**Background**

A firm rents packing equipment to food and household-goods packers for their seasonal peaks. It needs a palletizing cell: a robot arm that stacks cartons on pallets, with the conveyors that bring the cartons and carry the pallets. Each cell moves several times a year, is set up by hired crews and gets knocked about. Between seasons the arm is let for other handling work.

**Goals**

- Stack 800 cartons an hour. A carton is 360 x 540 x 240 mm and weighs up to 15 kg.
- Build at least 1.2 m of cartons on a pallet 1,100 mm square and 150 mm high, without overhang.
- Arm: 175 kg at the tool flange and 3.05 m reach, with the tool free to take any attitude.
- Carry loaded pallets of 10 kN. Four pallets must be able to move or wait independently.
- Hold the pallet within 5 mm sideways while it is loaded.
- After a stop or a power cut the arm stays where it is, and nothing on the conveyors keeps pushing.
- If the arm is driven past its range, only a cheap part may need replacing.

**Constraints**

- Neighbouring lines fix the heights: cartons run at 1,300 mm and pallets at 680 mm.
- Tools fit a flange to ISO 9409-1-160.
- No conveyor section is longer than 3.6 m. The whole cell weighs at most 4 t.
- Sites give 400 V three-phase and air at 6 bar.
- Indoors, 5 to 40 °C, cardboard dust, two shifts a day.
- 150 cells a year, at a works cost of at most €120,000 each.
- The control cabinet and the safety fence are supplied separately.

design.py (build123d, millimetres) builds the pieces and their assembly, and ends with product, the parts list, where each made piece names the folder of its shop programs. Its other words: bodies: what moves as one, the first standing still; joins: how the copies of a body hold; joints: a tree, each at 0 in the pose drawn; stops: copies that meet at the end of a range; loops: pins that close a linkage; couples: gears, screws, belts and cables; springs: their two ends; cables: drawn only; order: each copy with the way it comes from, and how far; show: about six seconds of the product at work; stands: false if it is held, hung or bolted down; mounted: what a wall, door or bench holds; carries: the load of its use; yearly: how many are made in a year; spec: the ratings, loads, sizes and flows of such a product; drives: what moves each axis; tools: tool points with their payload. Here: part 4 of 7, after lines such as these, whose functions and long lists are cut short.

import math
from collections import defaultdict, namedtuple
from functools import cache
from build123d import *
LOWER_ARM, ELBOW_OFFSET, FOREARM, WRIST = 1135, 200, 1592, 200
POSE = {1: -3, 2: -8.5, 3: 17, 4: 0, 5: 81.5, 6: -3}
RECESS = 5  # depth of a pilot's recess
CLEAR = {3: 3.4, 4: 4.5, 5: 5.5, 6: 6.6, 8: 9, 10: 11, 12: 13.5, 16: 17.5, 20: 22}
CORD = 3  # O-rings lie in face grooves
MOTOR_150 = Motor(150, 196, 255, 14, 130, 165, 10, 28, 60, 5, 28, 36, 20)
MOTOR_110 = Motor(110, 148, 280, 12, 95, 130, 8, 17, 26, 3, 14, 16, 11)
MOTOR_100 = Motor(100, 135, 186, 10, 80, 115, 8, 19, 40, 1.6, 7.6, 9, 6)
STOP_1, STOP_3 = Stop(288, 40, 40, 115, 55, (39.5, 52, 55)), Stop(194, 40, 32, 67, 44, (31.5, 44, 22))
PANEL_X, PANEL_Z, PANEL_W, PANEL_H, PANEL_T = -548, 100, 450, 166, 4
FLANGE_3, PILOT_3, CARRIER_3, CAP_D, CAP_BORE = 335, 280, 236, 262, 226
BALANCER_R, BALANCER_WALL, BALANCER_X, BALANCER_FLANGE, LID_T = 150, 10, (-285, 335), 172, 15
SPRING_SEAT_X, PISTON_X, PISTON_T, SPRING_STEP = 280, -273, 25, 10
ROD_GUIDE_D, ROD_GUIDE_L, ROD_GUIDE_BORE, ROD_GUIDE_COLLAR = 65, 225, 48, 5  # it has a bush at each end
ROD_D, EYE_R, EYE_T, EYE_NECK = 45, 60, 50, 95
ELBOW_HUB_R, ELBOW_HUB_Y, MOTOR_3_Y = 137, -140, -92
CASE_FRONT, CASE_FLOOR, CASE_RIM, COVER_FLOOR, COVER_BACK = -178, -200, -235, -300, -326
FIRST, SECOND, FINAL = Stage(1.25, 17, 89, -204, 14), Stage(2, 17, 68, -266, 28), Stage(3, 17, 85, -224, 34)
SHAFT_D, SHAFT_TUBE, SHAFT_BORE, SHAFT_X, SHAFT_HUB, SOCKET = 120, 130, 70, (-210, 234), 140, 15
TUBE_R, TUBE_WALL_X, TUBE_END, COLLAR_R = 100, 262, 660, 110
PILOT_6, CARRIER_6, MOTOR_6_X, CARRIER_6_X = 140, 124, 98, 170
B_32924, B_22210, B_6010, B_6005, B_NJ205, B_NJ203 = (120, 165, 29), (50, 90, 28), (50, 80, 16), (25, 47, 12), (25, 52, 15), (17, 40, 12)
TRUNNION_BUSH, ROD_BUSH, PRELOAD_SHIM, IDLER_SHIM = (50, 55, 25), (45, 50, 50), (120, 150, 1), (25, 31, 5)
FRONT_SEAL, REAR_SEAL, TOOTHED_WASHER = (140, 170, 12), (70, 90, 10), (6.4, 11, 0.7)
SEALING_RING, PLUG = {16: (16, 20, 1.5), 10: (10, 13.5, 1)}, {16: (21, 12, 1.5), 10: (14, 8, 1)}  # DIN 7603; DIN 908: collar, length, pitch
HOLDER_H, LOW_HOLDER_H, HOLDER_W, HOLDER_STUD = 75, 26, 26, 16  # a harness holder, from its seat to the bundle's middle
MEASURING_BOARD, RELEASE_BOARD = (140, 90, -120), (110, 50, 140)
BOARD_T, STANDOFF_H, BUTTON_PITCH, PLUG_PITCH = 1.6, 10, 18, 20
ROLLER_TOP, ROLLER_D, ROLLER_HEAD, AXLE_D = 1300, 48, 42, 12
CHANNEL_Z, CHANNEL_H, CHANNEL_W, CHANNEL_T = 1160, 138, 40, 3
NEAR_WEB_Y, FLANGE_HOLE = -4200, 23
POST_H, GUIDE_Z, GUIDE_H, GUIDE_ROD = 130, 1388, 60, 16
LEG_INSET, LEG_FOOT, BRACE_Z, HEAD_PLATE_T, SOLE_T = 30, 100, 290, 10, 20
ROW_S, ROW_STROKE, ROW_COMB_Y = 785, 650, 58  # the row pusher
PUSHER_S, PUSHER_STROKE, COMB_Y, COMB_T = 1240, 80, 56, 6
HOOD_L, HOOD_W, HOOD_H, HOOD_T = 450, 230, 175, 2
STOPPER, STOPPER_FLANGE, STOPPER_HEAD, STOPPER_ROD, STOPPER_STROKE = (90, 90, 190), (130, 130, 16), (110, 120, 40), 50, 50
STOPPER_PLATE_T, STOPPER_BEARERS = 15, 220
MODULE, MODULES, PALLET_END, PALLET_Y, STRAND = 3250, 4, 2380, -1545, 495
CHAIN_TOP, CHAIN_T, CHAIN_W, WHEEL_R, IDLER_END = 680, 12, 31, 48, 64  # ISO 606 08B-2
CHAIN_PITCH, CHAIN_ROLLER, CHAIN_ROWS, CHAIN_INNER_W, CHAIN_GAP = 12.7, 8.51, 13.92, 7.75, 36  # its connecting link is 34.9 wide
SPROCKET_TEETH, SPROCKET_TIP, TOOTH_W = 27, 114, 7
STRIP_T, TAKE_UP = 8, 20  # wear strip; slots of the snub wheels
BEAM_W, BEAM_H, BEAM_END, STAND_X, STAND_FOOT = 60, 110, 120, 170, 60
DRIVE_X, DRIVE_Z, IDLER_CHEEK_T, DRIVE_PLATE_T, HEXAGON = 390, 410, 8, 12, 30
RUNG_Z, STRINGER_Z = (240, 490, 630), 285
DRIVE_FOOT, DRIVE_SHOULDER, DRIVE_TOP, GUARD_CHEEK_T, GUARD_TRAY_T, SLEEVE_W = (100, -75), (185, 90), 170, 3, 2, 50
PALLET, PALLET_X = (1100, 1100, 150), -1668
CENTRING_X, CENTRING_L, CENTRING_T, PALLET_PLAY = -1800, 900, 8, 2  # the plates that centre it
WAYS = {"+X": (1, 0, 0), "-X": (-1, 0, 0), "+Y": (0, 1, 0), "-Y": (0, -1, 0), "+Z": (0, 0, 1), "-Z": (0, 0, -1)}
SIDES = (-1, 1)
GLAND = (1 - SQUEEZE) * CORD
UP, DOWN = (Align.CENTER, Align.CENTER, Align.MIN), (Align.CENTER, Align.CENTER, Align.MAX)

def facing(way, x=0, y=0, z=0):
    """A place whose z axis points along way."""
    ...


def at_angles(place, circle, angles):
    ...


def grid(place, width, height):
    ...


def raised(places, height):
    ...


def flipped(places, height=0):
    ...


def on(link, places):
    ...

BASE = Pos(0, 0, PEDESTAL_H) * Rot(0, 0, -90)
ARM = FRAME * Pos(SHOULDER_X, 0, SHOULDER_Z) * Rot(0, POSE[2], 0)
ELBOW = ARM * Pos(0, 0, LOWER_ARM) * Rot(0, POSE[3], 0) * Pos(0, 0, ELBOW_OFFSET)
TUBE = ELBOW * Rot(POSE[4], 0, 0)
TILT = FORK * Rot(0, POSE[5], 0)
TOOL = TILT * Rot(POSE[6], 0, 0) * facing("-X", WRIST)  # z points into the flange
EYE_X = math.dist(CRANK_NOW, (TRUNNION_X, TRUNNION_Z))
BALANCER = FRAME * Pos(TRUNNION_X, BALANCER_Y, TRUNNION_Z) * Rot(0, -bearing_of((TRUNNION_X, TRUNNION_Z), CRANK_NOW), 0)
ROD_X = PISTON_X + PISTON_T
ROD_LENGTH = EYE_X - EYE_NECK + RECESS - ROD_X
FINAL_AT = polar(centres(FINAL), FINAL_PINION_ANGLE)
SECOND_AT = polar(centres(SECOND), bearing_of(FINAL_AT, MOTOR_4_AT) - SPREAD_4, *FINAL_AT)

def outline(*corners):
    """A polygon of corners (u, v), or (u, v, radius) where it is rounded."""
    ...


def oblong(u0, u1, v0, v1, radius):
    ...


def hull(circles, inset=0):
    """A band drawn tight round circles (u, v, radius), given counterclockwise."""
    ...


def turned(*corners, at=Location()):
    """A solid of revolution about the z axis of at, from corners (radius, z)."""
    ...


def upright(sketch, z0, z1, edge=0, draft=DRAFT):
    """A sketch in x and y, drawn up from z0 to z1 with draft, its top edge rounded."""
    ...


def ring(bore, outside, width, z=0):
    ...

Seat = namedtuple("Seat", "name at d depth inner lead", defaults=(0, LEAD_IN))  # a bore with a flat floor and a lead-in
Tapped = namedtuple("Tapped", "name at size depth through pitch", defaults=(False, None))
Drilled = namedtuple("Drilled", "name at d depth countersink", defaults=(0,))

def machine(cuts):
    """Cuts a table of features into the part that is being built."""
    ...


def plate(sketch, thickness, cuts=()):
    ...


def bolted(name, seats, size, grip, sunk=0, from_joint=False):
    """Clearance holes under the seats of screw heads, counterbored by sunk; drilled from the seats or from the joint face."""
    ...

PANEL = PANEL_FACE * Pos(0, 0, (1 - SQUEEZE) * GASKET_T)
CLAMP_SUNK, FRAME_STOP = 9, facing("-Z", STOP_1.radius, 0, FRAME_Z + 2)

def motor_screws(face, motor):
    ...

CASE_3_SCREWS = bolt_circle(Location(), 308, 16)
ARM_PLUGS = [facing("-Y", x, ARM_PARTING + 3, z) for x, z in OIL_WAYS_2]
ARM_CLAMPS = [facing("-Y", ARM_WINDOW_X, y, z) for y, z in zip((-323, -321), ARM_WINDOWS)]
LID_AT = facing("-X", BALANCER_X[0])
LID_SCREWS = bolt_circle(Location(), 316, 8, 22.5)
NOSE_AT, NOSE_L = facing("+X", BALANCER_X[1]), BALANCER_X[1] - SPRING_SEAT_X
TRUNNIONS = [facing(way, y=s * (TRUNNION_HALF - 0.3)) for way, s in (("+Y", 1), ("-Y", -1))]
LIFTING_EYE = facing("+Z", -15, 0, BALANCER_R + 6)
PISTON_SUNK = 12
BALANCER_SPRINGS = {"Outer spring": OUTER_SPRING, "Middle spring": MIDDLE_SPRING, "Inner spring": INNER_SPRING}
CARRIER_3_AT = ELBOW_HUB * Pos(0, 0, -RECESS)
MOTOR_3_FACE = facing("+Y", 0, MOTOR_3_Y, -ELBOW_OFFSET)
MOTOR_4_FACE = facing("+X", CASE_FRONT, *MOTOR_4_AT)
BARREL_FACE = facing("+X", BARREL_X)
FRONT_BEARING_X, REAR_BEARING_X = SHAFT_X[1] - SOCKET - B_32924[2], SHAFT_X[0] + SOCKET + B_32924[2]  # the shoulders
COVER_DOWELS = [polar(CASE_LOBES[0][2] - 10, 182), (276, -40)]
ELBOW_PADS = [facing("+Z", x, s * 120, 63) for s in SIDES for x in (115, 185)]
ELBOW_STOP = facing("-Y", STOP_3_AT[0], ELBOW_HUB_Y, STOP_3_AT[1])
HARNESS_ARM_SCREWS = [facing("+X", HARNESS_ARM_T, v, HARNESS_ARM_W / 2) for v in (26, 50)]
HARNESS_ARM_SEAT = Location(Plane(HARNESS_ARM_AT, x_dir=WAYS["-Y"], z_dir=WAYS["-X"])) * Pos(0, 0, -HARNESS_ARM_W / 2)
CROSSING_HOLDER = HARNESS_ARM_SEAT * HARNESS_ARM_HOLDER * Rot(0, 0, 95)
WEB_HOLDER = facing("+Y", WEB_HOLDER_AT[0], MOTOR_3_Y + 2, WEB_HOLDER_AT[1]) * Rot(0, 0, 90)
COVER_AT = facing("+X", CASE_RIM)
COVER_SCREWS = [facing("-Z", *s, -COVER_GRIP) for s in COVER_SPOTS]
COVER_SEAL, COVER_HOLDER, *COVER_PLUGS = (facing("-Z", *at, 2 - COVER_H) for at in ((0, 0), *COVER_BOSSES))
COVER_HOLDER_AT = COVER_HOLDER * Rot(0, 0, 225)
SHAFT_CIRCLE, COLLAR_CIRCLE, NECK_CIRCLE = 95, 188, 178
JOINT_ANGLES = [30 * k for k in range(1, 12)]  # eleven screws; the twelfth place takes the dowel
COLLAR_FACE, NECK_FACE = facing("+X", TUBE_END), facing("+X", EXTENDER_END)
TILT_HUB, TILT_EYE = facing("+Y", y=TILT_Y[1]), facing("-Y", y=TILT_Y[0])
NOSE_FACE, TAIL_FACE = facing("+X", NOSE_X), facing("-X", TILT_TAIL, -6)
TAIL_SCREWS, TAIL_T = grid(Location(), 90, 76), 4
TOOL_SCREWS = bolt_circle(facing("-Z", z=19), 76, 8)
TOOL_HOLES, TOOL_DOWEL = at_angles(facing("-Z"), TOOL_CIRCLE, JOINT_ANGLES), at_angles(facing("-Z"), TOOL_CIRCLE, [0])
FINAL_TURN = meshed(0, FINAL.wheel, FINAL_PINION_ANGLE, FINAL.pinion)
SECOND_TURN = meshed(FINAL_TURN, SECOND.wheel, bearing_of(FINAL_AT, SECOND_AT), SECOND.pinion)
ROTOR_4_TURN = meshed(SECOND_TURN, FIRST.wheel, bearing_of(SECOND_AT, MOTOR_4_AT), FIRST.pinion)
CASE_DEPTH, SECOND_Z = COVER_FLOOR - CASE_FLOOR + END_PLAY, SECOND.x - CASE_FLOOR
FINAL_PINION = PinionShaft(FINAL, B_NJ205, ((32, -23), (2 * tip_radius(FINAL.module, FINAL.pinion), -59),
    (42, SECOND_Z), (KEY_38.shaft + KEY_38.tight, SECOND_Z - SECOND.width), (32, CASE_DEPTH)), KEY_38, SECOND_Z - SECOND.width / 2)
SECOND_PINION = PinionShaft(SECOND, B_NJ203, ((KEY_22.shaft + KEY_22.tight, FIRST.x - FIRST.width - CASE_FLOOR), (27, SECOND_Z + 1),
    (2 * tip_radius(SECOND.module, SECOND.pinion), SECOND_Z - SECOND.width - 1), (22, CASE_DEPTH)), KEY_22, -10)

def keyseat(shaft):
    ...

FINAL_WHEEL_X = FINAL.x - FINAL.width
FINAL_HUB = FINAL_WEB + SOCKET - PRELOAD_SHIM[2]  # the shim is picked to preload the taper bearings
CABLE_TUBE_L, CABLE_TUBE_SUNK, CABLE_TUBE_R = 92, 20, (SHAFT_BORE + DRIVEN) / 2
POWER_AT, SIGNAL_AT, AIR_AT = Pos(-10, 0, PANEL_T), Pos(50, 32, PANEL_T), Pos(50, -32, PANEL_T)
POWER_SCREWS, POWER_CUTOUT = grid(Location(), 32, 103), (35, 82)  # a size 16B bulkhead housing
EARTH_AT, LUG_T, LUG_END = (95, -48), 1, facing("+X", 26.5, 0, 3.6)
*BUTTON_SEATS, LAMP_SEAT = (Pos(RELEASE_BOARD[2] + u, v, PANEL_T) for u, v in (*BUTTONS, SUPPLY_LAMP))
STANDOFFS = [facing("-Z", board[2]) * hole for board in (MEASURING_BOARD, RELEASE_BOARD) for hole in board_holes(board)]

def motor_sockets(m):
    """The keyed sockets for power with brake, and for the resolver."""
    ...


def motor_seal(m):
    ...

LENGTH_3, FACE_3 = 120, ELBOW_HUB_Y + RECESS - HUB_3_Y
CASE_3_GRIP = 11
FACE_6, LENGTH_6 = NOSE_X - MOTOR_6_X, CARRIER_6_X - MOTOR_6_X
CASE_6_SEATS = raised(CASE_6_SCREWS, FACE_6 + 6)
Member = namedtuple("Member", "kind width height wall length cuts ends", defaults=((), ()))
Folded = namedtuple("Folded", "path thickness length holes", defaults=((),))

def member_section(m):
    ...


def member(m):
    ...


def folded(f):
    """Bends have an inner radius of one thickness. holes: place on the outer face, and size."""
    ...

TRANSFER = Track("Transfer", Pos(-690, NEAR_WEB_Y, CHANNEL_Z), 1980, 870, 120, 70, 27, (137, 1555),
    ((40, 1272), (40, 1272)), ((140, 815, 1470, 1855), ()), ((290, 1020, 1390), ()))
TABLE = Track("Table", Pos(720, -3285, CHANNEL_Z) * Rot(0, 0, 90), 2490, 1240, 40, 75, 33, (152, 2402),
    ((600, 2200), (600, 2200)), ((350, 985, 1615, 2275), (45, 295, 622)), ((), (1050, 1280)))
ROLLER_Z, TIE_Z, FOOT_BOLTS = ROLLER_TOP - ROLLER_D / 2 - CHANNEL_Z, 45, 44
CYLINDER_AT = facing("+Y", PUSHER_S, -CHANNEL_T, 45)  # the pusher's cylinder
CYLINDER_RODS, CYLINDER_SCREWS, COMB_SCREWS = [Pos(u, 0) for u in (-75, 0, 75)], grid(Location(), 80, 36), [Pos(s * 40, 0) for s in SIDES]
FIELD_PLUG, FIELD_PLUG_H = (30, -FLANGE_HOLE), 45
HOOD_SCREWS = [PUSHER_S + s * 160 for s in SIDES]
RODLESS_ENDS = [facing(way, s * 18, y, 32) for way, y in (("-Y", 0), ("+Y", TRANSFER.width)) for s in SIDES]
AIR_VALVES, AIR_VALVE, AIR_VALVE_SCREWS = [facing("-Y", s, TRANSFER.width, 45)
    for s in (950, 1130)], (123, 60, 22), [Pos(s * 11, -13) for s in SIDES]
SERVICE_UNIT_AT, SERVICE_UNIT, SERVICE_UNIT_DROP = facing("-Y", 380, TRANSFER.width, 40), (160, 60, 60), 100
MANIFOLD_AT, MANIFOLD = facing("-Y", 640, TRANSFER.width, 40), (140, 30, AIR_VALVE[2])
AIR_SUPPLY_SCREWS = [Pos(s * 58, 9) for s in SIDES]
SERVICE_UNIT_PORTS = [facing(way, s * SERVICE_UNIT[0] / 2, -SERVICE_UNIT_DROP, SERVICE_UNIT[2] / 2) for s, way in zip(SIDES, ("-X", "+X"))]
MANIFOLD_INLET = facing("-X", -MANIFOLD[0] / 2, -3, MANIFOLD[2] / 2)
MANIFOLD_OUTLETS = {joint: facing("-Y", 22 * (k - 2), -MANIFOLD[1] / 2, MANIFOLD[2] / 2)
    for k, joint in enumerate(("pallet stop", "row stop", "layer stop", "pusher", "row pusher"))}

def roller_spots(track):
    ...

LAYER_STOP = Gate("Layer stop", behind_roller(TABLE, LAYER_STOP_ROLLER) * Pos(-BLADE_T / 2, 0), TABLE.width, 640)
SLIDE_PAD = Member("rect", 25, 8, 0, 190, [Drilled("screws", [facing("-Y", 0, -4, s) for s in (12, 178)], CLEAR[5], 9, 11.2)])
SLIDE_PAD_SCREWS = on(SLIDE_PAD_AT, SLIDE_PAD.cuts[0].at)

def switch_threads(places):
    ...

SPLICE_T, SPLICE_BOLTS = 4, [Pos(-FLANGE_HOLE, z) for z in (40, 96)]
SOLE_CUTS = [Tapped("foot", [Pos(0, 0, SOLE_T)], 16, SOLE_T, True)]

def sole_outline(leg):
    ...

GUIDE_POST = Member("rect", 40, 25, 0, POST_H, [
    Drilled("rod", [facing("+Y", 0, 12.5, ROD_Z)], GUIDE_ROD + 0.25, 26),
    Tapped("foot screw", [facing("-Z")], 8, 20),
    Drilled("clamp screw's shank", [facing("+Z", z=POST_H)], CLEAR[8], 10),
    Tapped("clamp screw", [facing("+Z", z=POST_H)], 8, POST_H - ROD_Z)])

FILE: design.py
SHORT_ROD, LONG_ROD = Member("round", GUIDE_ROD, GUIDE_ROD, 0, 120), Member("round", GUIDE_ROD, GUIDE_ROD, 0, 330)
RAIL_T, FLARED_T = 2, 4


def lipped_rail(length):
    """The face is y = 0, and the lips point back to -y."""
    return Folded(((-18, -GUIDE_H / 2), (0, -GUIDE_H / 2), (0, GUIDE_H / 2), (-18, GUIDE_H / 2)), RAIL_T, length)


def flared_rail(length, *lead_in):
    """A flat rail along z, with its downstream end bent back."""
    return Folded(((-45, 0), (0, 110), (0, length), *lead_in), FLARED_T, GUIDE_H)


TRANSFER_RAIL, TURNER_RAIL = flared_rail(1875, (-38, 1970)), flared_rail(1205)  # the lead-in starts behind the turner rail's face
NOSE_L = 40
RAIL_NOSE = Folded(((-18, 0), (0, 25), (0, NOSE_L)), RAIL_T, GUIDE_H)
INFEED_RAIL, SKEW_RAIL, TABLE_RAIL, ENTRY_RAIL, STOP_RAIL = (lipped_rail(length) for length in (1950, 1130, 2025, 420, 190))


def make_guide_post():
    return member(GUIDE_POST)


def make_short_rod():
    return member(SHORT_ROD)


def make_long_rod():
    return member(LONG_ROD)


def make_transfer_rail():
    return folded(TRANSFER_RAIL)


def make_turner_rail():
    return folded(TURNER_RAIL)


def make_infeed_rail():
    return folded(INFEED_RAIL)


def make_skew_rail():
    return folded(SKEW_RAIL)


def make_table_rail():
    return folded(TABLE_RAIL)


def make_entry_rail():
    return folded(ENTRY_RAIL)


def make_rail_nose():
    return folded(RAIL_NOSE)


def make_stop_rail():
    return folded(STOP_RAIL)


TERMINAL_BOX_AT, TERMINAL_BOX_SCREWS, TERMINAL_BOX_D = Pos(800, 90), [Pos(s * 35, 0) for s in SIDES], 160
BOX_POWER, BOX_SIGNAL = (facing("-Z", u, 0, -TERMINAL_BOX_D) for u in (0, 55))
END_AIR, END_EARTH = (660, 35), (590, 35)


def end_plate_outline():
    """It closes the transfer conveyor; its tongue catches a carton that has passed the lowered row stop."""
    far = TRANSFER.width - 1
    with BuildSketch() as sketch:
        add(outline((1, 0), (far, 0), (far, CHANNEL_H), (735, CHANNEL_H, 5), (735, 70), (480, 70), (480, 185, 5), (450, 185, 5), (450, 70), (1, 70)))
        with Locations(*on(TERMINAL_BOX_AT, TERMINAL_BOX_SCREWS)):
            Circle(CLEAR[8] / 2, mode=Mode.SUBTRACT)
        with Locations(END_AIR):
            Circle(10.25, mode=Mode.SUBTRACT)
        with Locations(END_EARTH):
            Circle(CLEAR[6] / 2, mode=Mode.SUBTRACT)
    return sketch.sketch


def make_end_plate():
    return plate(end_plate_outline(), SPLICE_T)


def make_terminal_box():
    with BuildPart() as p:
        extrude(oblong(-90, 90, -70, 70, 6), TERMINAL_BOX_D, dir=(0, 0, -1))
        for places, d, depth in ((TERMINAL_BOX_SCREWS, 8, 14), (on(BOX_POWER, POWER_SCREWS), 4, 6), ([BOX_SIGNAL], 20, 18)):
            machine([Seat("threads", places, d, depth, 0, 0)])
        with Locations(BOX_POWER):
            Box(*POWER_CUTOUT, 24, align=DOWN, mode=Mode.SUBTRACT)
    return p.part


def make_field_plug():
    return plate(oblong(-25, 25, -15, 15, 4), FIELD_PLUG_H, [Seat("thread", [facing("-Z")], 8, 18, 0, 0)])


def make_photocell():
    with BuildPart() as p:
        Box(40, 28, 22, align=UP)
        with Locations((0, 0, 22)):
            Box(22, 34, 38, align=UP)
        add(facing("+Y", 0, 17, 44) * ring(0, 18, 12))
        Cylinder(4, 18, align=UP, mode=Mode.SUBTRACT)
    return p.part


# Pusher: a comb that stands through the rollers and closes the rows up sideways; the end of its stroke is the layer's datum
COMB_FIRST, COMB_WINDOWS, COMB_Z = 13, 9, (15, 270)  # its first roller; each window takes two
COMB_S = roller_spots(TABLE)[COMB_FIRST] - TABLE.pitch / 2
COMB_RIB = Member("rect", 60, 8, 0, 2 * COMB_WINDOWS * TABLE.pitch)
COMB_REST = (TABLE.at.inverse() * LAYER_STOP.at * SLIDE_PAD_SCREWS[0]).position
PUSHER_HOOD = Folded(((-4, HOOD_T), (-HOOD_W, HOOD_T), (-HOOD_W, -HOOD_H)), HOOD_T, HOOD_L,
    [(facing("+Z", s - PUSHER_S + HOOD_L / 2, -FLANGE_HOLE, HOOD_T), CLEAR[8]) for s in HOOD_SCREWS])


def pusher_comb_outline():
    """Along the table from the cylinder, and up from the channel's lower edge."""
    start, pitch = COMB_S - PUSHER_S, 2 * TABLE.pitch
    half, low, high = pitch / 2 - 8, ROLLER_Z - 30, ROLLER_Z + 30
    with BuildSketch() as sketch:
        add(oblong(start - 8, start + COMB_WINDOWS * pitch + 8, *COMB_Z, 6))
        window = outline((-half, low, 6), (half, low, 6), (half, high, 6), (36, high), (36, high + 62, 6), (-36, high + 62, 6), (-36, high), (-half, high, 6))
        with Locations(*[(start + (k + 0.5) * pitch, 0) for k in range(COMB_WINDOWS)]):
            add(window, mode=Mode.SUBTRACT)
        with Locations((COMB_REST.X - PUSHER_S, COMB_REST.Z + 2)):
            RectangleRounded(SLIDE_PAD.width + 8, COMB_REST.Z, 3, align=(Align.CENTER, Align.MAX), mode=Mode.SUBTRACT)
        with Locations(*on(Pos(0, CYLINDER_AT.position.Z), COMB_SCREWS)):
            Circle(CLEAR[8] / 2, mode=Mode.SUBTRACT)
    return sketch.sketch


def make_pusher_comb():
    return plate(pusher_comb_outline(), COMB_T)


def make_comb_rib():
    return member(COMB_RIB)


def make_pusher_hood():
    return folded(PUSHER_HOOD)


def hood_end_outline():
    return outline((-CHANNEL_W - 25, 0), (HOOD_T - HOOD_W, 0, 3), (HOOD_T - HOOD_W, -HOOD_H), (-CHANNEL_W - 25, -HOOD_H))


def make_hood_end():
    return plate(hood_end_outline(), HOOD_T)


YOKE_FACE = COMB_Y + CHANNEL_T
CYLINDER_SWITCHES = [facing("+Y", -45, 30, -45 - z) * Rot(0, 0, 180) for z in (0, PUSHER_STROKE)]


def make_cylinder_body():
    with BuildPart() as p:
        Box(200, 60, 165, align=DOWN)
        machine([Seat("rods", CYLINDER_RODS, 20.1, 150, 0, 0), Seat("threads", CYLINDER_SCREWS, 8, 18, 0, 0), switch_threads(CYLINDER_SWITCHES)])
    return p.part


def make_cylinder_yoke():
    with BuildPart() as p:
        with Locations((0, 0, YOKE_FACE)):
            Box(190, 56, 15, align=DOWN)
            with Locations(*CYLINDER_RODS):
                Cylinder(10, YOKE_FACE + 150, align=DOWN)
            with Locations(*COMB_SCREWS):
                Hole(4, 15)
    return p.part


# Row pusher: fingers between the transfer's rollers push each row over onto the table
ROW_SLOTS, ROW_SLOT_W, FINGER_TOP = 14, ROLLER_D + 8, 170
CARRIAGE_L, CARRIAGE_TOP = 114, 62
CARRIAGE_Y = (TRANSFER.width - ROW_STROKE) / 2
CARRIAGE_SCREWS = grid(Pos(0, CARRIAGE_Y), 50, 60)
RODLESS_SWITCHES = [facing("-Z", 0, CARRIAGE_Y + y, 12) * Rot(0, 0, 180) for y in (0, ROW_STROKE)]
ROW_COMB_L = (ROW_SLOTS + 1) * TRANSFER.pitch - ROW_SLOT_W


def row_comb_outline():
    with BuildSketch() as sketch:
        add(oblong(-ROW_COMB_L / 2, ROW_COMB_L / 2, CARRIAGE_TOP, FINGER_TOP, 4))
        with GridLocations(TRANSFER.pitch, 0, ROW_SLOTS, 1):
            add(oblong(-ROW_SLOT_W / 2, ROW_SLOT_W / 2, ROLLER_Z - ROW_SLOT_W / 2, FINGER_TOP + 30, 20), mode=Mode.SUBTRACT)
        fillet(sketch.vertices().group_by(Axis.Y)[-1].sort_by(Axis.X)[1:-1], 4)
    return sketch.sketch


def make_row_comb():
    return plate(row_comb_outline(), COMB_T)


def comb_foot_outline():
    half, front = ROW_COMB_L / 2 - 10, CARRIAGE_Y + CARRIAGE_L / 2
    with BuildSketch() as sketch:
        add(outline((-half, ROW_COMB_Y), (half, ROW_COMB_Y), (half, ROW_COMB_Y + 20, 6), (50, front, 20), (-50, front, 20), (-half, ROW_COMB_Y + 20, 6)))
        with Locations(*CARRIAGE_SCREWS):
            Circle(CLEAR[6] / 2, mode=Mode.SUBTRACT)
    return sketch.sketch


def make_comb_foot():
    return plate(comb_foot_outline(), COMB_T)


def rodless_barrel(play=0):
    half = (25 + play, 12), (25 + play, 42 - play), (30 + play, 42 - play), (30 + play, 52 + play)
    with BuildPart() as p:
        extrude(Plane.XZ * outline(*half, *[(-x, z) for x, z in half[::-1]]), TRANSFER.width, dir=(0, 1, 0))
    return p.part


def make_rodless_cylinder():
    cap = CARRIAGE_Y - CARRIAGE_L / 2
    with BuildPart() as p:
        add(rodless_barrel())
        with Locations((0, cap / 2, 12), (0, TRANSFER.width - cap / 2, 12)):
            Box(60, cap, 46, align=UP)
        machine([Seat("threads", RODLESS_ENDS, 6, 12, 0, 0), switch_threads(RODLESS_SWITCHES)])
    return p.part


def make_rodless_carriage():
    with BuildPart() as p:
        with Locations((0, CARRIAGE_Y, CARRIAGE_TOP)):
            Box(76, CARRIAGE_L, 28, align=DOWN)
        add(rodless_barrel(0.05), mode=Mode.SUBTRACT)
        machine([Seat("threads", raised(CARRIAGE_SCREWS, CARRIAGE_TOP), 6, 8, 0, 0)])
    return p.part


def make_air_valve():
    with BuildPart() as p:
        Box(*AIR_VALVE, align=UP)
        with Locations(*AIR_VALVE_SCREWS):
            Hole(CLEAR[4] / 2)
    return p.part


def make_air_service_unit():
    """It hangs from its wall bracket, with the two knobs in front and the filter's bowl and the silencer below."""
    length, _, depth = SERVICE_UNIT
    with BuildPart() as p:
        extrude(oblong(10 - length / 2, length / 2 - 10, -SERVICE_UNIT_DROP, 16, 4), 4)
        with Locations(*AIR_SUPPLY_SCREWS):
            Cylinder(6, AIR_VALVE[2], align=UP)
            Hole(CLEAR[4] / 2)
        with Locations((0, -SERVICE_UNIT_DROP)):
            Box(*SERVICE_UNIT, align=UP)
            with Locations((-58, 0, depth), (-12, 0, depth)):
                Cylinder(18, 24, align=UP)
        for x, d, drop in ((-12, 42, 95), (46, 30, 70)):
            add(facing("-Y", x, -SERVICE_UNIT_DROP - SERVICE_UNIT[1] / 2, depth / 2) * ring(0, d, drop))
        machine([Seat("ports", SERVICE_UNIT_PORTS, 12, 14, 0, 0)])
    return p.part


def make_air_manifold():
    with BuildPart() as p:
        Box(*MANIFOLD, align=UP)
        machine([Seat("gallery", [MANIFOLD_INLET], 12, MANIFOLD[0] - 18, 0, 0), Seat("outlets", list(MANIFOLD_OUTLETS.values()), 8, 12, 0, 0)])
        with Locations(*AIR_SUPPLY_SCREWS):
            Hole(CLEAR[4] / 2)
    return p.part


# ---------------------------------------------------------------- pallet conveyor
MODULE_AT = [Pos(PALLET_END - (k + 1) * MODULE, PALLET_Y) for k in range(MODULES)]
BEAM_TOP, CHAIN_R = CHAIN_TOP - CHAIN_T - STRIP_T, WHEEL_R + CHAIN_T
IDLER_Z = CHAIN_TOP - CHAIN_R
SNUB = WHEEL_R + CHAIN_R  # the return run passes over two snub wheels and under the drive sprocket
SNUBS = [(s * SNUB, IDLER_Z - SNUB - DRIVE_Z) for s in SIDES]
BEARING_SCREWS, GEAR_MOTOR_SCREWS, GEAR_MOTOR_Y, GEAR_MOTOR_TOP = [Pos(s * 117 / 2, 0) for s in SIDES], (-40, 40), 250, 110
BEAM_L, STRIP_WEAR = MODULE - 2 * BEAM_END, 1.5  # the screws' heads lie this far under the running face
STRIPS, STRIP_GAP = 3, 2  # a beam's wear strip is laid in lengths, with room to swell between them
STRIP_L = (BEAM_L + STRIP_GAP) / STRIPS - STRIP_GAP
STRIP_STARTS, STRIP_HOLES = [k * (STRIP_L + STRIP_GAP) for k in range(STRIPS)], [STRIP_L / 2 + 300 * (k - 1.5) for k in range(4)]
STRIP_SCREWS = [start + s for start in STRIP_STARTS for s in STRIP_HOLES]
# The return run slides on a strip in a trough, which closes the beam from the drive to the far stand
BEAM_WALL, RETURN_X, RETURN_TOP = 5, 580, IDLER_Z - CHAIN_R
RETURN_L, RETURN_Z = MODULE - STAND_X - 22 - RETURN_X, RETURN_TOP - STRIP_T - BEAM_WALL
RETURN_SCREWS, RETURN_SCREW_Z = [RETURN_L / 2 + 1140 * k for k in (-1, 0, 1)], 15
RETURN_STRIP_SCREWS = [RETURN_L / 2 + 340 * (k - 3.5) for k in range(8)]
LONG_ROW_CLEAR = 7  # ISO 273 coarse, for the rows of M6 that are over 2 m long
SIGHT_HOLES = ((20, 105), (20, 135), (20, 165), (67, 150))


def through_walls(half, spots):
    """Places (y, z) on both sides of a member."""
    return [facing(way, s * half, y, z) for s, way in zip(SIDES, ("-X", "+X")) for y, z in spots]


BEAM_SIDE_SCREWS = through_walls(BEAM_W / 2, [(BEAM_TOP - RETURN_Z - RETURN_SCREW_Z, MODULE - BEAM_END - RETURN_X - s) for s in RETURN_SCREWS])
CHAIN_BEAM = Member("channel", BEAM_W, BEAM_H, BEAM_WALL, BEAM_L, [
    Tapped("strip screws", [facing("-Y", z=s) for s in STRIP_SCREWS], 6, BEAM_WALL, True),
    Drilled("trough screw holes", BEAM_SIDE_SCREWS, LONG_ROW_CLEAR, BEAM_WALL + 1),
    Drilled("sight holes", through_walls(BEAM_W / 2, SIGHT_HOLES), 14, BEAM_WALL + 1)])
RETURN_TROUGH = Member("channel", BEAM_W - 2 * BEAM_WALL, 25, BEAM_WALL, RETURN_L, [
    Tapped("strip screws", [facing("-Y", z=s) for s in RETURN_STRIP_SCREWS], 6, BEAM_WALL, True),
    Tapped("beam screws", through_walls(BEAM_W / 2 - BEAM_WALL, [(RETURN_SCREW_Z, s) for s in RETURN_SCREWS]), 6, BEAM_WALL, True)])
RETURN_STRIP = Member("rect", 35, STRIP_T, 0, RETURN_L + 55,
    [Drilled("screws", [facing("+Y", 0, STRIP_T / 2, s) for s in RETURN_STRIP_SCREWS], LONG_ROW_CLEAR, STRIP_T + 1, 13.4 + 2 * STRIP_WEAR)], ((0, 45), (0, -45)))
WEAR_STRIP = Member("channel", CHAIN_GAP + 2 * STRIP_T, STRIP_T + 6, STRIP_T, STRIP_L,
    [Drilled("screws", [facing("+Y", 0, STRIP_T, s) for s in STRIP_HOLES], CLEAR[6], STRIP_T + 1, 13.4 + 2 * STRIP_WEAR)])
STAND_LEG = Member("box", 40, BEAM_W, 3, BEAM_TOP - BEAM_H - STAND_FOOT, [Drilled("vents", through_walls(20, [(0, STRINGER_Z - STAND_FOOT)]), 14, 4)])
STAND_RUNG = Member("box", 30, 40, 2, 2 * STRAND - BEAM_W)
STRINGER = Member("box", 30, 40, 2, MODULE - 2 * STAND_X - STAND_LEG.width)
PALLET_GUIDE = Member("angle", 60, 60, 5, MODULE - 140)
SHORT_GUIDE = PALLET_GUIDE._replace(length=CENTRING_L)
PALLET_GUIDE_Z = BEAM_TOP - 3
CENTRING_Z = PALLET_GUIDE_Z + PALLET_GUIDE.width
END_STOP, END_STOP_AT = Member("rect", 100, 12, 0, 200), (240, 580)  # at the end of the last module
LOADING_MODULE, CENTRING_CELL = 2, Pos(PALLET_X - CENTRING_X, 50)
MOTOR_PLUG_Y, MOTOR_EARTH_Y, MODULE_CELL = 400, 120, facing("-X", 34, -100, 62) * Rot(0, 0, 180)
CHEEK_HALF, QUILL_L = STAND_RUNG.length / 2 - GUARD_CHEEK_T, 136
MOTOR_BEAM = Member("channel", 80, 80, 6, 2 * CHEEK_HALF, [
    Drilled("motor screws", [facing("-Y", z=CHEEK_HALF - GEAR_MOTOR_Y + y) for y in GEAR_MOTOR_SCREWS], CLEAR[10], 7),
    Drilled("plug screw", [facing("-Y", z=CHEEK_HALF - MOTOR_PLUG_Y)], CLEAR[8], 7),
    Drilled("earth stud", [facing("-Y", z=CHEEK_HALF - MOTOR_EARTH_Y)], CLEAR[6], 7),
    Drilled("photocell", [facing("+X", 40, MODULE_CELL.position.Z, CHEEK_HALF - MODULE_CELL.position.Y)], CLEAR[8], 7)])
DRIVE_TIE, DRIVE_TIE_AT = Member("box", 40, 60, 2, 2 * CHEEK_HALF), (160, 140)
LONG_SLEEVE, SHORT_SLEEVE = (Member("box", SLEEVE_W, SLEEVE_W, 2, CHEEK_HALF - s * GEAR_MOTOR_Y - QUILL_L / 2 - 3) for s in SIDES)
SLEEVE_HANGER = STAND_RUNG._replace(length=GEAR_MOTOR_TOP - SLEEVE_W / 2)
TRAY_AT = Location(Plane((0, 0, -BEAM_W / 2 - GUARD_CHEEK_T), x_dir=WAYS["+Z"], z_dir=WAYS["+Y"]))  # from the sprocket
TRAY_SCREWS = [facing("-Y", 0, DRIVE_FOOT[1], DRIVE_PLATE_T / 2), *through_walls(DRIVE_SHOULDER[0], [(120, DRIVE_PLATE_T / 2)])]
TRAY_SIDE = [(u + GUARD_TRAY_T, v - GUARD_TRAY_T) for u, v in (DRIVE_FOOT, DRIVE_SHOULDER, (DRIVE_SHOULDER[0], BEAM_TOP - BEAM_H - DRIVE_Z))]
GUARD_TRAY = Folded([(-u, v) for u, v in TRAY_SIDE[::-1]] + TRAY_SIDE, GUARD_TRAY_T, 80,
    [(TRAY_AT.inverse() * Pos(0, 0, BEAM_W / 2) * q, CLEAR[5]) for q in raised(TRAY_SCREWS, GUARD_TRAY_T)])
DRIVE_PLATE_CUTS = [Tapped("bearing screws", raised(BEARING_SCREWS, DRIVE_PLATE_T), 12, DRIVE_PLATE_T, True), Tapped("tray screws", TRAY_SCREWS, 5, 12)]
# A jack screw lifts each snub wheel in its slot and tightens the chain
JACK_BLOCK = Member("rect", 30, 30, 0, 20, bolted("axle screw", [facing("-Z")], 16, 20))
JACK_LUG = Member("rect", 20, 16, 0, 20, [Tapped("jack screw", [facing("-Y", 0, -8, 10)], 8, 16, True)])
JACK_LUG_AT, JACK_TIP = Pos(0, -(JACK_BLOCK.height + JACK_LUG.height) / 2 - 2), facing("-Y", 0, -JACK_BLOCK.height / 2, JACK_LUG.length / 2)
# The stopper is drawn from the middle of its seat, with x downstream, raised, and its shock absorber pushed home
PALLET_STOP_BEARER = Member("box", 80, 50, 4, STAND_RUNG.length)
PALLET_STOP = Pos(PALLET_X - (PALLET[0] + STOPPER_HEAD[0]) / 2, PALLET_Y, BEAM_TOP - PALLET_STOP_BEARER.height) * Rot(0, 0, 180)
STOPPER_SCREWS, STOPPER_VALVE = grid(Location(), 104, 104), facing("-Z", 0, 135, -STOPPER_PLATE_T)
STOPPER_SWITCHES = [facing("+X", STOPPER[0] / 2, 8, -100 - z) * Rot(0, 0, 180) for z in (0, STOPPER_STROKE)]
STOPPER_PLATE_CUTS = [Tapped("valve screws", on(Pos(0, 0, STOPPER_PLATE_T) * STOPPER_VALVE, AIR_VALVE_SCREWS), 4, STOPPER_PLATE_T, True)]
DRIVE_SHAFT = Member("hex", HEXAGON, HEXAGON, 0, 1160)


def make_chain_beam():
    return member(CHAIN_BEAM)


def make_wear_strip():
    return member(WEAR_STRIP)


def make_stand_leg():
    return member(STAND_LEG)


def make_stand_sole():
    return plate(sole_outline(STAND_LEG), SOLE_T, SOLE_CUTS)


def make_stand_rung():
    return member(STAND_RUNG)


def make_stringer():
    return member(STRINGER)


def make_pallet_guide():
    return member(PALLET_GUIDE)


def make_short_guide():
    return member(SHORT_GUIDE)


def make_end_stop():
    return member(END_STOP)


def centring_plate_outline():
    """The pallet runs along v = 0, and meets the ramp first."""
    with BuildSketch() as sketch:
        add(outline((0, 0, 6), (CENTRING_L - 200, 0, 100), (CENTRING_L, 34), (CENTRING_L, 70, 6), (0, 70, 6)))
        with Locations(CENTRING_CELL):
            Circle(CLEAR[8] / 2, mode=Mode.SUBTRACT)
    return sketch.sketch


def make_centring_plate():
    return plate(centring_plate_outline(), CENTRING_T)


def make_motor_beam():
    return member(MOTOR_BEAM)


def make_drive_shaft():
    return member(DRIVE_SHAFT)


def make_return_trough():
    return member(RETURN_TROUGH)


def make_return_strip():
    return member(RETURN_STRIP)


def make_drive_tie():
    return member(DRIVE_TIE)


def make_long_sleeve():
    return member(LONG_SLEEVE)


def make_short_sleeve():
    return member(SHORT_SLEEVE)


def make_sleeve_hanger():
    return member(SLEEVE_HANGER)


def make_jack_block():
    return member(JACK_BLOCK)


def make_jack_lug():
    return member(JACK_LUG)


def make_pallet_stop_bearer():
    return member(PALLET_STOP_BEARER)


def stopper_plate_outline():
    with BuildSketch() as sketch:
        add(oblong(-STOPPER_BEARERS / 2 - 10, STOPPER_BEARERS / 2 + 10, -90, 180, 8))
        RectangleRounded(STOPPER[0] + 2, STOPPER[1] + 2, 21, mode=Mode.SUBTRACT)
        with Locations(*STOPPER_SCREWS):
            Circle(CLEAR[12] / 2, mode=Mode.SUBTRACT)
    return sketch.sketch


def make_stopper_plate():
    return plate(stopper_plate_outline(), STOPPER_PLATE_T, STOPPER_PLATE_CUTS)

def make_stopper_body():
    with BuildPart() as p:
        with BuildSketch():
            RectangleRounded(*STOPPER[:2], 20)
        extrude(amount=-STOPPER[2])
        Box(*STOPPER_FLANGE, align=UP)
        machine([Seat("rod", [Pos(0, 0, STOPPER_FLANGE[2])], STOPPER_ROD + 0.1, STOPPER[2], 0, 0), switch_threads(STOPPER_SWITCHES),
            Seat("threads", flipped(STOPPER_SCREWS), 12, STOPPER_FLANGE[2], 0, 0)])
    return p.part


def make_stopper_head():
    with BuildPart() as p:
        with Locations((0, 0, CHAIN_TOP - PALLET_STOP.position.Z)):
            Box(*STOPPER_HEAD, align=UP)
            Cylinder(STOPPER_ROD / 2, STOPPER[2], align=DOWN)
    return p.part


def idler_cheek_outline():
    with BuildSketch() as sketch:
        add(outline((-36, -30, 12), (-10, -66, 4), (12, -66), (22, -50, 3), (32, -66), (84, -66), (84, 36), (-36, 36, 30)))
        Circle(CLEAR[16] / 2, mode=Mode.SUBTRACT)
    return sketch.sketch


def make_idler_cheek():
    return plate(idler_cheek_outline(), IDLER_CHEEK_T)


def drive_side():
    half = (*DRIVE_FOOT, 15), (*DRIVE_SHOULDER, 15), (DRIVE_SHOULDER[0], DRIVE_TOP)
    with BuildSketch() as sketch:
        add(outline(*half, *[(-u, *rest) for u, *rest in half[::-1]]))
        Circle(22, mode=Mode.SUBTRACT)
    return sketch.sketch


def guard_cheek_outline():
    with BuildSketch() as sketch:
        add([drive_side(), oblong(-60, 60, GEAR_MOTOR_TOP, GEAR_MOTOR_TOP + MOTOR_BEAM.height + 8, 6)])
    return sketch.sketch


def make_guard_cheek():
    return plate(guard_cheek_outline(), GUARD_CHEEK_T)


def make_guard_tray():
    return folded(GUARD_TRAY)


def drive_plate_outline():
    with BuildSketch() as sketch:
        add(drive_side())
        with Locations(*[(u, v + TAKE_UP / 2) for u, v in SNUBS]):
            SlotCenterToCenter(TAKE_UP, CLEAR[16], rotation=90, mode=Mode.SUBTRACT)
    return sketch.sketch


def make_drive_plate():
    return plate(drive_plate_outline(), DRIVE_PLATE_T, DRIVE_PLATE_CUTS)


def chain_edge(r):
    """The line that passes the end wheels and the drive sprocket at radius r."""
    left, right, low, bend = IDLER_END, MODULE - IDLER_END, IDLER_Z - r, SNUB - r
    with BuildSketch() as sketch:
        with BuildLine():
            ThreePointArc((left, IDLER_Z + r), (left - r, IDLER_Z), (left, low))
            FilletPolyline((left, low), (DRIVE_X - r, low), (DRIVE_X - r, DRIVE_Z), radius=bend)
            ThreePointArc((DRIVE_X - r, DRIVE_Z), (DRIVE_X, DRIVE_Z - r), (DRIVE_X + r, DRIVE_Z))
            FilletPolyline((DRIVE_X + r, DRIVE_Z), (DRIVE_X + r, low), (right, low), radius=bend)
            ThreePointArc((right, low), (right + r, IDLER_Z), (right, IDLER_Z + r))
            Line((right, IDLER_Z + r), (left, IDLER_Z + r))
        make_face()
    return sketch.sketch


def make_chain():
    with BuildPart() as p:
        extrude(chain_edge(CHAIN_R), CHAIN_W / 2, both=True)
        extrude(chain_edge(WHEEL_R), CHAIN_W / 2, both=True, mode=Mode.SUBTRACT)
        for s in SIDES:
            extrude(Pos(0, 0, s * CHAIN_ROWS / 2) * chain_edge(SPROCKET_TIP / 2 + 0.5), CHAIN_INNER_W / 2, both=True, mode=Mode.SUBTRACT)
    return p.part


IDLER_THREAD = 24
IDLER_THREADS = [facing("+Z", z=BEAM_W / 2), facing("-Z", z=-BEAM_W / 2)]


def both_ways(*half):
    """A solid of revolution from the upper half of its profile."""
    return turned(*half, *[(r, -z) for r, z in half[::-1]])


def make_chain_idler():
    half, rim = CHAIN_GAP / 2, WHEEL_R + 5
    return both_ways((20.05, 8.05), (14.05, 8.05), (14.05, half + 3), (rim, half + 3), (rim, half), (WHEEL_R, half))


def make_chain_idler_axle():
    end = BEAM_W / 2
    return both_ways((0, end - IDLER_THREAD), (8, end - IDLER_THREAD), (8, end), (14, end), (14, 8), (20, 8))


Hub = namedtuple("Hub", "outside length screw")
SPROCKET, BEARING_RING, QUILL = Hub(2 * WHEEL_R, CHAIN_W, 0), Hub(45, 42, 15.5), Hub(50, QUILL_L, 62)


def hub_flat(hub):
    """Where the hub's set screw bears on the hexagon."""
    return facing("+Y", 0, HEXAGON / 2, hub.screw)


def on_hexagon(hub):
    with BuildPart() as p:
        Cylinder(hub.outside / 2, hub.length)
        extrude(member_section(DRIVE_SHAFT), hub.length, both=True, mode=Mode.SUBTRACT)
        add(hub_flat(hub) * ring(0, 6, hub.outside), mode=Mode.SUBTRACT)
    return p.part


def make_sprocket():
    pitch_r, seat = CHAIN_PITCH / 2 / math.sin(math.pi / SPROCKET_TEETH), 0.505 * CHAIN_ROLLER
    with BuildSketch() as row:
        Circle(SPROCKET_TIP / 2)
        Circle(WHEEL_R - 2, mode=Mode.SUBTRACT)
        with PolarLocations(pitch_r, SPROCKET_TEETH):
            add(hull([(0, 0, seat), (4, 0, seat + 1.5)]), mode=Mode.SUBTRACT)
    with BuildPart() as p:
        add(on_hexagon(SPROCKET))
        for s in SIDES:
            extrude(Pos(0, 0, s * CHAIN_ROWS / 2) * row.sketch, TOOTH_W / 2, both=True)
    return p.part


def make_flange_bearing():
    with BuildPart() as p:
        for screw in BEARING_SCREWS:
            extrude(hull([(0, 0, 42), (screw.position.X, 0, 16)]), 13)
        Cylinder(39, 31, align=UP)
        Hole(22.6)
        with Locations(*BEARING_SCREWS):
            Hole(CLEAR[12] / 2)
    return p.part


GEAR_MOTOR_THREADS = [facing("-Y", 0, -GEAR_MOTOR_TOP, z) for z in GEAR_MOTOR_SCREWS]
MOTOR_GLAND = Pos(150, -35, 120)


def make_gear_motor():
    with BuildPart() as p:
        extrude(oblong(-70, 70, -GEAR_MOTOR_TOP, 70, 14), 56, both=True)
        add(turned((0, 70), (50, 70), (50, 90), (68, 95), (68, 300, 15), (0, 300), at=facing("+X", 0, -35)))
        add(upright(oblong(115, 265, -90, 20, 8), 35, 105, 4, 0))  # its inverter
        add(MOTOR_GLAND * ring(0, 22, -22))
        Hole(25.1)
        machine([Seat("threads", GEAR_MOTOR_THREADS, 10, 24, 0, 0)])
    return p.part


# ---------------------------------------------------------------- putting it together
PLACES, BODIES, JOINS, STANDARD = defaultdict(list), defaultdict(list, cell=[]), [], {}
ORIGIN = Location()


def spot(place):
    return [round(v, 3) for v in place.position]


def heading(place, way="+Z"):
    return [round(v, 6) + 0 for v in (place * Pos(*WAYS[way])).position - place.position]


def standard(name, size):
    STANDARD[name] = {"bought": size}
    return name


def screw_name(size, length):
    return standard(f"Screw M{size}x{length}", f"ISO4762 M{size}x{length}")


def dowel_name(d, length):
    return standard(f"Dowel {d}x{length}", f"ISO2338 {d}x{length}")


class Bench:
    """A group that is built aside. It places each copy, and notes its body, its joins and its way in."""

    def __init__(self, name, body, at=ORIGIN):
        self.name, self.body, self.at, self.steps = name, body, at, []

    def lay(self, name, place, body=None):
        PLACES[name].append(self.at * place)
        copy = f"{name}-{len(PLACES[name])}"
        BODIES[body or self.body].append(copy)
        return copy

    def put(self, name, places=(ORIGIN,), travel=0, way="+Z", body=None, **joins):
        """Copies come in along their own axis way. joins: for each kind, one copy that takes them all, or one for each."""
        copies, batches = [self.lay(name, place, body) for place in places], defaultdict(list)
        for how, others in joins.items():
            JOINS.extend([copy, others[k % len(others)], how] for k, copy in enumerate(copies))
        for copy, place in zip(copies, places):
            batches[tuple(heading(self.at * place, way))].append(copy)
        self.steps += [{"put": batch, "from": list(along), "travel": travel} if travel else {"put": batch} for along, batch in batches.items()]
        return copies

    def unit(self, parts, travel=0, way="+Z"):
        """The parts (name, place, body) of one bought unit go in together."""
        copies = [self.lay(*part) for part in parts]
        self.steps.append({"put": copies, "from": heading(self.at * parts[0][1], way), "travel": travel} if travel else {"put": copies})
        return copies

    def mount(self, other, way, travel):
        """Another group comes in along its own axis way."""
        self.steps += [{"group": other.name, "steps": other.steps}, {"put": ["@" + other.name], "from": heading(other.at, way), "travel": travel}]

    def reach_in(self, name, places, travel, middle, body=None, far=400):
        """Copies that something stands over come in from the side, toward middle, and then along their axis."""
        copies = [self.lay(name, place, body) for place in places]
        for copy, place in zip(copies, places):
            along, out = Vector(heading(self.at * place)), (self.at * place).position - (self.at * middle).position
            aside = (out - along * out.dot(along)).normalized() * far
            self.steps.append({"put": [copy], "path": [spot(Pos(along * travel)), spot(Pos(aside))]})
        return copies

    def screws(self, size, length, seats, body=None):
        return self.put(screw_name(size, length), seats, length + 2, body=body)

    def countersunk(self, size, length, heads, body=None):
        return self.put(standard(f"Countersunk screw M{size}x{length}", f"ISO10642 M{size}x{length}"), heads, length + 10, body=body)

    def dowels(self, d, length, holes, sunk, into, body=None):
        return self.put(dowel_name(d, length), raised(holes, -sunk), length, body=body, press=into)

    def o_ring(self, bore, face, body=None):
        """It is pressed with grease into the open groove of a face."""
        return self.put(standard(f"O-ring {bore}", f"ORING {bore}x{CORD}"), raised([face], -GLAND / 2), 160, body=body)

    def sealed(self, name, parts, rings, travel, way="+Z"):
        """A bought unit takes its O-rings (bore, face, body) before it goes in."""
        aside = Bench(name, self.body, self.at)
        copies = aside.unit(parts)
        for facts in rings:
            aside.o_ring(*facts)
        aside.at = self.at * parts[0][1]
        self.mount(aside, way, travel)
        return copies

    def bearing(self, name, place, inner, outer, travel, way="+Z"):
        """inner, outer: each ring's body, and the piece that it is pressed onto or into."""
        rings = self.unit([(f"Bearing {name} inner", place, inner[0]), (f"Bearing {name} outer", place, outer[0])], travel, way)
        JOINS.extend([copy, seat + "-1", "press"] for copy, (_, seat) in zip(rings, (inner, outer)) if seat)

    def nuts(self, size, places):
        return self.put(standard(f"Lock nut M{size}", f"ISO10511 M{size}"), places, 20)

    def plugs(self, size, seats):
        self.put(f"Sealing ring {size}", seats, 10)
        self.put(f"Oil plug M{size}", raised(seats, SEALING_RING[size][2]), 15)


SOCKETS, LUGS, LIFTERS, SWITCHES, CHAIN_IDLERS = {}, {}, {}, {}, []


def fit_motor(bench, axis, m, face, turn, pinion_turn=None):
    motor, rotor = Bench(f"motor {axis}", bench.body, bench.at * face * Rot(180, 0, 0) * Rot(0, 0, turn)), f"rotor {axis}"
    motor.unit([(f"Motor {axis} {part}", ORIGIN) for part in ("stator", "brake", "resolver")]
        + [(f"Motor {axis} rotor", ORIGIN if pinion_turn is None else Rot(0, 0, pinion_turn - turn), rotor)])
    motor.o_ring(motor_seal(m), ORIGIN)
    if pinion_turn is None:
        motor.put(f"Reducer {axis} input", travel=m.reach, body=rotor)
        motor.screws(8, 20, [Pos(0, 0, m.reach + 8)], rotor)
    bench.mount(motor, "-Z", 300)
    bench.screws(m.screw, {12: 40, 10: 30, 8: 25}[m.screw], raised(motor_screws(face, m), m.flange))
    SOCKETS[axis] = [(bench.body, motor.at * s) for s in flipped(motor_sockets(m), -8)]


def seen_from(link, other):
    return link.inverse() * other


def fit_earth(b, hole, wall, *turns):
    """An earth stud, whose toothed washers bite through the paint on both faces, with a lug for each turn."""
    washer = TOOTHED_WASHER[2]
    lugs = [hole * Pos(0, 0, washer + k * LUG_T) * Rot(0, 0, turn) for k, turn in enumerate(turns)]
    b.put("Toothed washer", [hole, *flipped([hole], -wall)], 10)
    b.screws(6, 20, flipped([hole], -wall - washer))
    for lug in lugs:
        b.put("Earth lug", [lug], 20)
    b.nuts(6, raised(lugs[-1:], LUG_T))
    return on(b.at, lugs)


def fit_stop(b, name, stop, socket, into):
    post = b.put(f"{name} post", raised([socket], -stop.sunk), stop.length, press=into)
    b.put(f"{name} buffer", [socket], stop.length, press=post)


def build_panel():
    b = Bench("connector plate", "cell", BASE * PANEL)
    b.put("Connector plate")
    b.put("Power connector", [POWER_AT], 30)
    b.screws(4, 8, on(POWER_AT, raised(POWER_SCREWS, 4)))
    b.put("Signal connector", [SIGNAL_AT], 30)
    b.put("Air inlet", [AIR_AT], 30)
    b.put("Panel nut", flipped([SIGNAL_AT, AIR_AT], -PANEL_T), 30)
    LUGS["panel"] = fit_earth(b, facing("-Z", *EARTH_AT), PANEL_T, 180, 240)
    b.put("Release button", BUTTON_SEATS, 20)
    b.put("Lamp lens", [LAMP_SEAT], 20)
    b.put("Standoff", STANDOFFS, 10)
    b.put("Measuring board", [facing("-Z", MEASURING_BOARD[2], 0, -STANDOFF_H)], 30)
    b.put("Release board", [Pos(RELEASE_BOARD[2], 0, -STANDOFF_H - BOARD_T)], 30, "-Z")
    b.screws(3, 6, raised(STANDOFFS, STANDOFF_H + BOARD_T))
    return b


def build_balancer():
    b, rod = Bench("balancer", "balancer", BALANCER), Bench("piston and rod", "balancer rod", BALANCER)
    housing = b.put("Balancer housing")
    guide = Bench("rod guide", "balancer", BALANCER * NOSE_AT)
    tube = guide.put("Rod guide", press=housing)
    guide.put("Rod bush", raised([Pos(0, 0, ROD_GUIDE_COLLAR), facing("-Z", z=-ROD_GUIDE_L)], -ROD_BUSH[2]), 60, press=tube)
    b.mount(guide, "+Z", ROD_GUIDE_L + 10)
    b.put("Spring seat", [facing("-X", SPRING_SEAT_X)], 600)
    for trunnion in TRUNNIONS:
        b.put("Trunnion ring", [trunnion], 30, press=housing)
    b.put("Eye bolt", [LIFTING_EYE], 25)
    for k, name in enumerate(BALANCER_SPRINGS):
        b.put(name, [facing("-X", SPRING_SEAT_X - k * SPRING_STEP)], 600)
    rod.put("Balancer rod", [facing("+X", ROD_X)])
    rod.put("Balancer piston", [facing("+X", PISTON_X)], 30, "-Z")
    rod.screws(20, 45, [facing("-X", PISTON_X + PISTON_SUNK)])
    rod.put(standard("Stud M20x60", "ROD M20x60"), [facing("+X", ROD_X + ROD_LENGTH + 28)], 40)
    b.mount(rod, "-X", 800)
    b.put("Balancer lid", [LID_AT], 30)
    b.screws(10, 55, on(LID_AT, raised(LID_SCREWS, LID_T)))
    b.put("Rod eye", [facing("-Y", EYE_X, EYE_T / 2)], 40, "+X", "balancer rod")
    b.bearing("22210", facing("-Y", EYE_X, B_22210[2] / 2), ("lower arm", "Lower arm"), ("balancer rod", "Rod eye"), 45)
    return b


def build_lower_arm():
    b = Bench("lower arm", "lower arm", ARM)
    b.put("Harness clamp", raised(ARM_CLAMPS, -CLAMP_SUNK), 25, press=b.put("Lower arm"))
    b.plugs(16, ARM_PLUGS)
    case = facing("-Y", 0, ELBOW_HUB_Y + RECESS, LOWER_ARM)
    b.sealed("reducer 3", [("Reducer 3 case", case), ("Reducer 3 carrier", seen_from(ARM, ELBOW) * CARRIER_3_AT, "elbow")],
        [(PILOT_3 + 3, case * Pos(0, 0, FACE_3)), (CARRIER_3 - 16, case * facing("-Z"), "elbow")], 130, "-Z")
    b.screws(12, 35, on(case, flipped(CASE_3_SCREWS, FACE_3 - CASE_3_GRIP)))
    return b


def build_pinion(name, shaft, bearing, at, turn, wheel, wheel_z, way):
    """Its bearings come apart: both inner rings are pressed on at the bench, with the shaft's other end on the anvil."""
    b, key = Bench(name.lower(), name.lower(), ELBOW * facing("+X", CASE_FLOOR, *at) * Rot(0, 0, turn)), shaft.key
    pinion = b.put(name)
    b.put(f"Key {key.width}x{key.height}", [keyseat(shaft)], 30, press=pinion)
    b.put(wheel, [Pos(0, 0, wheel_z - CASE_FLOOR)], 50, way, press=pinion)
    b.put(f"Bearing {bearing} inner", [ORIGIN, facing("-Z", z=CASE_DEPTH)], 20, press=pinion)
    return b


def flange_joint(bench, face, circle, into):
    bench.dowels(12, 22, at_angles(face, circle, [0]), 11, into, "forearm")


def dowelled(name, face, circle):
    """A length of the forearm takes its dowel at the bench."""
    b = Bench(name.lower(), "forearm", TUBE)
    flange_joint(b, face, circle, b.put(name))
    return b


def build_elbow():
    b, shaft, wheel = Bench("elbow", "elbow", ELBOW), Bench("hollow shaft", "forearm", TUBE), Bench("final wheel", "forearm", TUBE)
    housing = b.put("Elbow housing")
    fit_stop(b, "Elbow stop", STOP_3, ELBOW_STOP, housing)
    tube = shaft.put("Hollow shaft", [facing("+X", SHAFT_X[0])])
    for end in (facing("-X", SHAFT_X[0]), facing("+X", SHAFT_X[1])):
        flange_joint(shaft, end, SHAFT_CIRCLE, tube)
    seats = ("forearm", "Hollow shaft"), ("elbow", "Elbow housing")
    shaft.bearing("32924", facing("+X", FRONT_BEARING_X), *seats, 90)
    b.mount(shaft, "+X", 480)
    b.bearing("32924", facing("-X", REAR_BEARING_X), *seats, 90)
    b.put("Front seal", [BARREL_FACE], 30, press=housing)
    b.at = TUBE
    b.mount(dowelled("Forearm tube", COLLAR_FACE, COLLAR_CIRCLE), "+X", 40)
    b.screws(12, 50, at_angles(facing("+X", TUBE_WALL_X), SHAFT_CIRCLE, JOINT_ANGLES), "forearm")
    b.at = ELBOW
    outer_rings = (("Bearing NJ203 outer", SECOND_AT), ("Bearing NJ205 outer", FINAL_AT))
    for name, at in outer_rings:
        b.put(name, [facing("+X", CASE_FLOOR, *at)], 60, "-Z")
    b.mount(build_pinion("Second pinion", SECOND_PINION, "NJ203", SECOND_AT, SECOND_TURN, "First wheel", FIRST.x - FIRST.width, "+Z"), "-Z", 80)
    wheel.put("Cable tube", [facing("+X", FINAL_WHEEL_X + CABLE_TUBE_SUNK - CABLE_TUBE_L)], 30,
        "-Z", press=wheel.put("Final wheel", [facing("+X", FINAL_WHEEL_X)]))
    b.put("Preload shim", [facing("+X", FINAL_WHEEL_X + FINAL_HUB)], 60, "-Z", "forearm")
    b.mount(wheel, "-X", 140)
    b.screws(12, 70, at_angles(facing("-X", FINAL_WHEEL_X), SHAFT_CIRCLE, JOINT_ANGLES), "forearm")
    b.mount(build_pinion("Final pinion", FINAL_PINION, "NJ205", FINAL_AT, FINAL_TURN, "Second wheel", SECOND.x - SECOND.width, "-Z"), "-Z", 140)
    for name, at in outer_rings:
        b.put(name, [facing("-X", CASE_FLOOR + CASE_DEPTH, *at)], 20)
    b.dowels(8, 20, [facing("-X", CASE_RIM, *s) for s in COVER_DOWELS], 9, housing)
    cover = b.put("Gear cover", [COVER_AT], 110, "-Z")
    b.screws(8, 40, on(COVER_AT, COVER_SCREWS))
    b.put("Rear seal", [COVER_AT * COVER_SEAL], 25, press=cover)
    b.plugs(16, on(COVER_AT, COVER_PLUGS))
    b.put("Small harness holder", [COVER_AT * COVER_HOLDER_AT], 20)
    b.put("Eye bolt", ELBOW_PADS[:1], 20)
    fit_motor(b, 3, MOTOR_150, MOTOR_3_FACE, 180)
    fit_motor(b, 4, MOTOR_110, MOTOR_4_FACE, 180, -ROTOR_4_TURN)
    b.put("Harness arm", [HARNESS_ARM_SEAT], 20, "+X")
    b.screws(10, 25, on(HARNESS_ARM_SEAT, HARNESS_ARM_SCREWS))
    b.put("Low harness holder", [CROSSING_HOLDER], HOLDER_STUD + 1)
    b.reach_in("Low harness holder", [WEB_HOLDER], HOLDER_STUD + 6, ORIGIN)
    return b


def build_tilt():
    b, head = Bench("tilt housing", "tilt", TILT), Bench("drive 6", "tilt", TILT * facing("+X", MOTOR_6_X))
    b.put("Tilt housing")
    b.bearing("6010", TILT_EYE * Pos(0, 0, -B_6010[2]), ("forearm", None), ("tilt", "Tilt housing"), 25)
    head.unit([("Reducer 6 case", ORIGIN), ("Reducer 6 carrier", Rot(0, 0, POSE[6]), "flange")])
    head.o_ring(PILOT_6 + 4, facing("-Z", z=FACE_6))
    fit_motor(head, 6, MOTOR_100, facing("-Z"), 180)
    b.mount(head, "+Z", 260)
    b.screws(8, 20, on(facing("+X", MOTOR_6_X), CASE_6_SEATS))
    b.put("Tail cover", [TAIL_FACE], 20)
    b.screws(5, 12, on(TAIL_FACE, raised(TAIL_SCREWS, TAIL_T)))
    tool = seen_from(TILT, TOOL)
    flange = Bench("tool flange", "flange", TOOL)
    flange.dowels(12, 22, TOOL_DOWEL, 11, flange.put("Tool flange"))
    b.mount(flange, "-Z", 20)
    b.screws(10, 25, on(tool, TOOL_SCREWS), "flange")
    return b
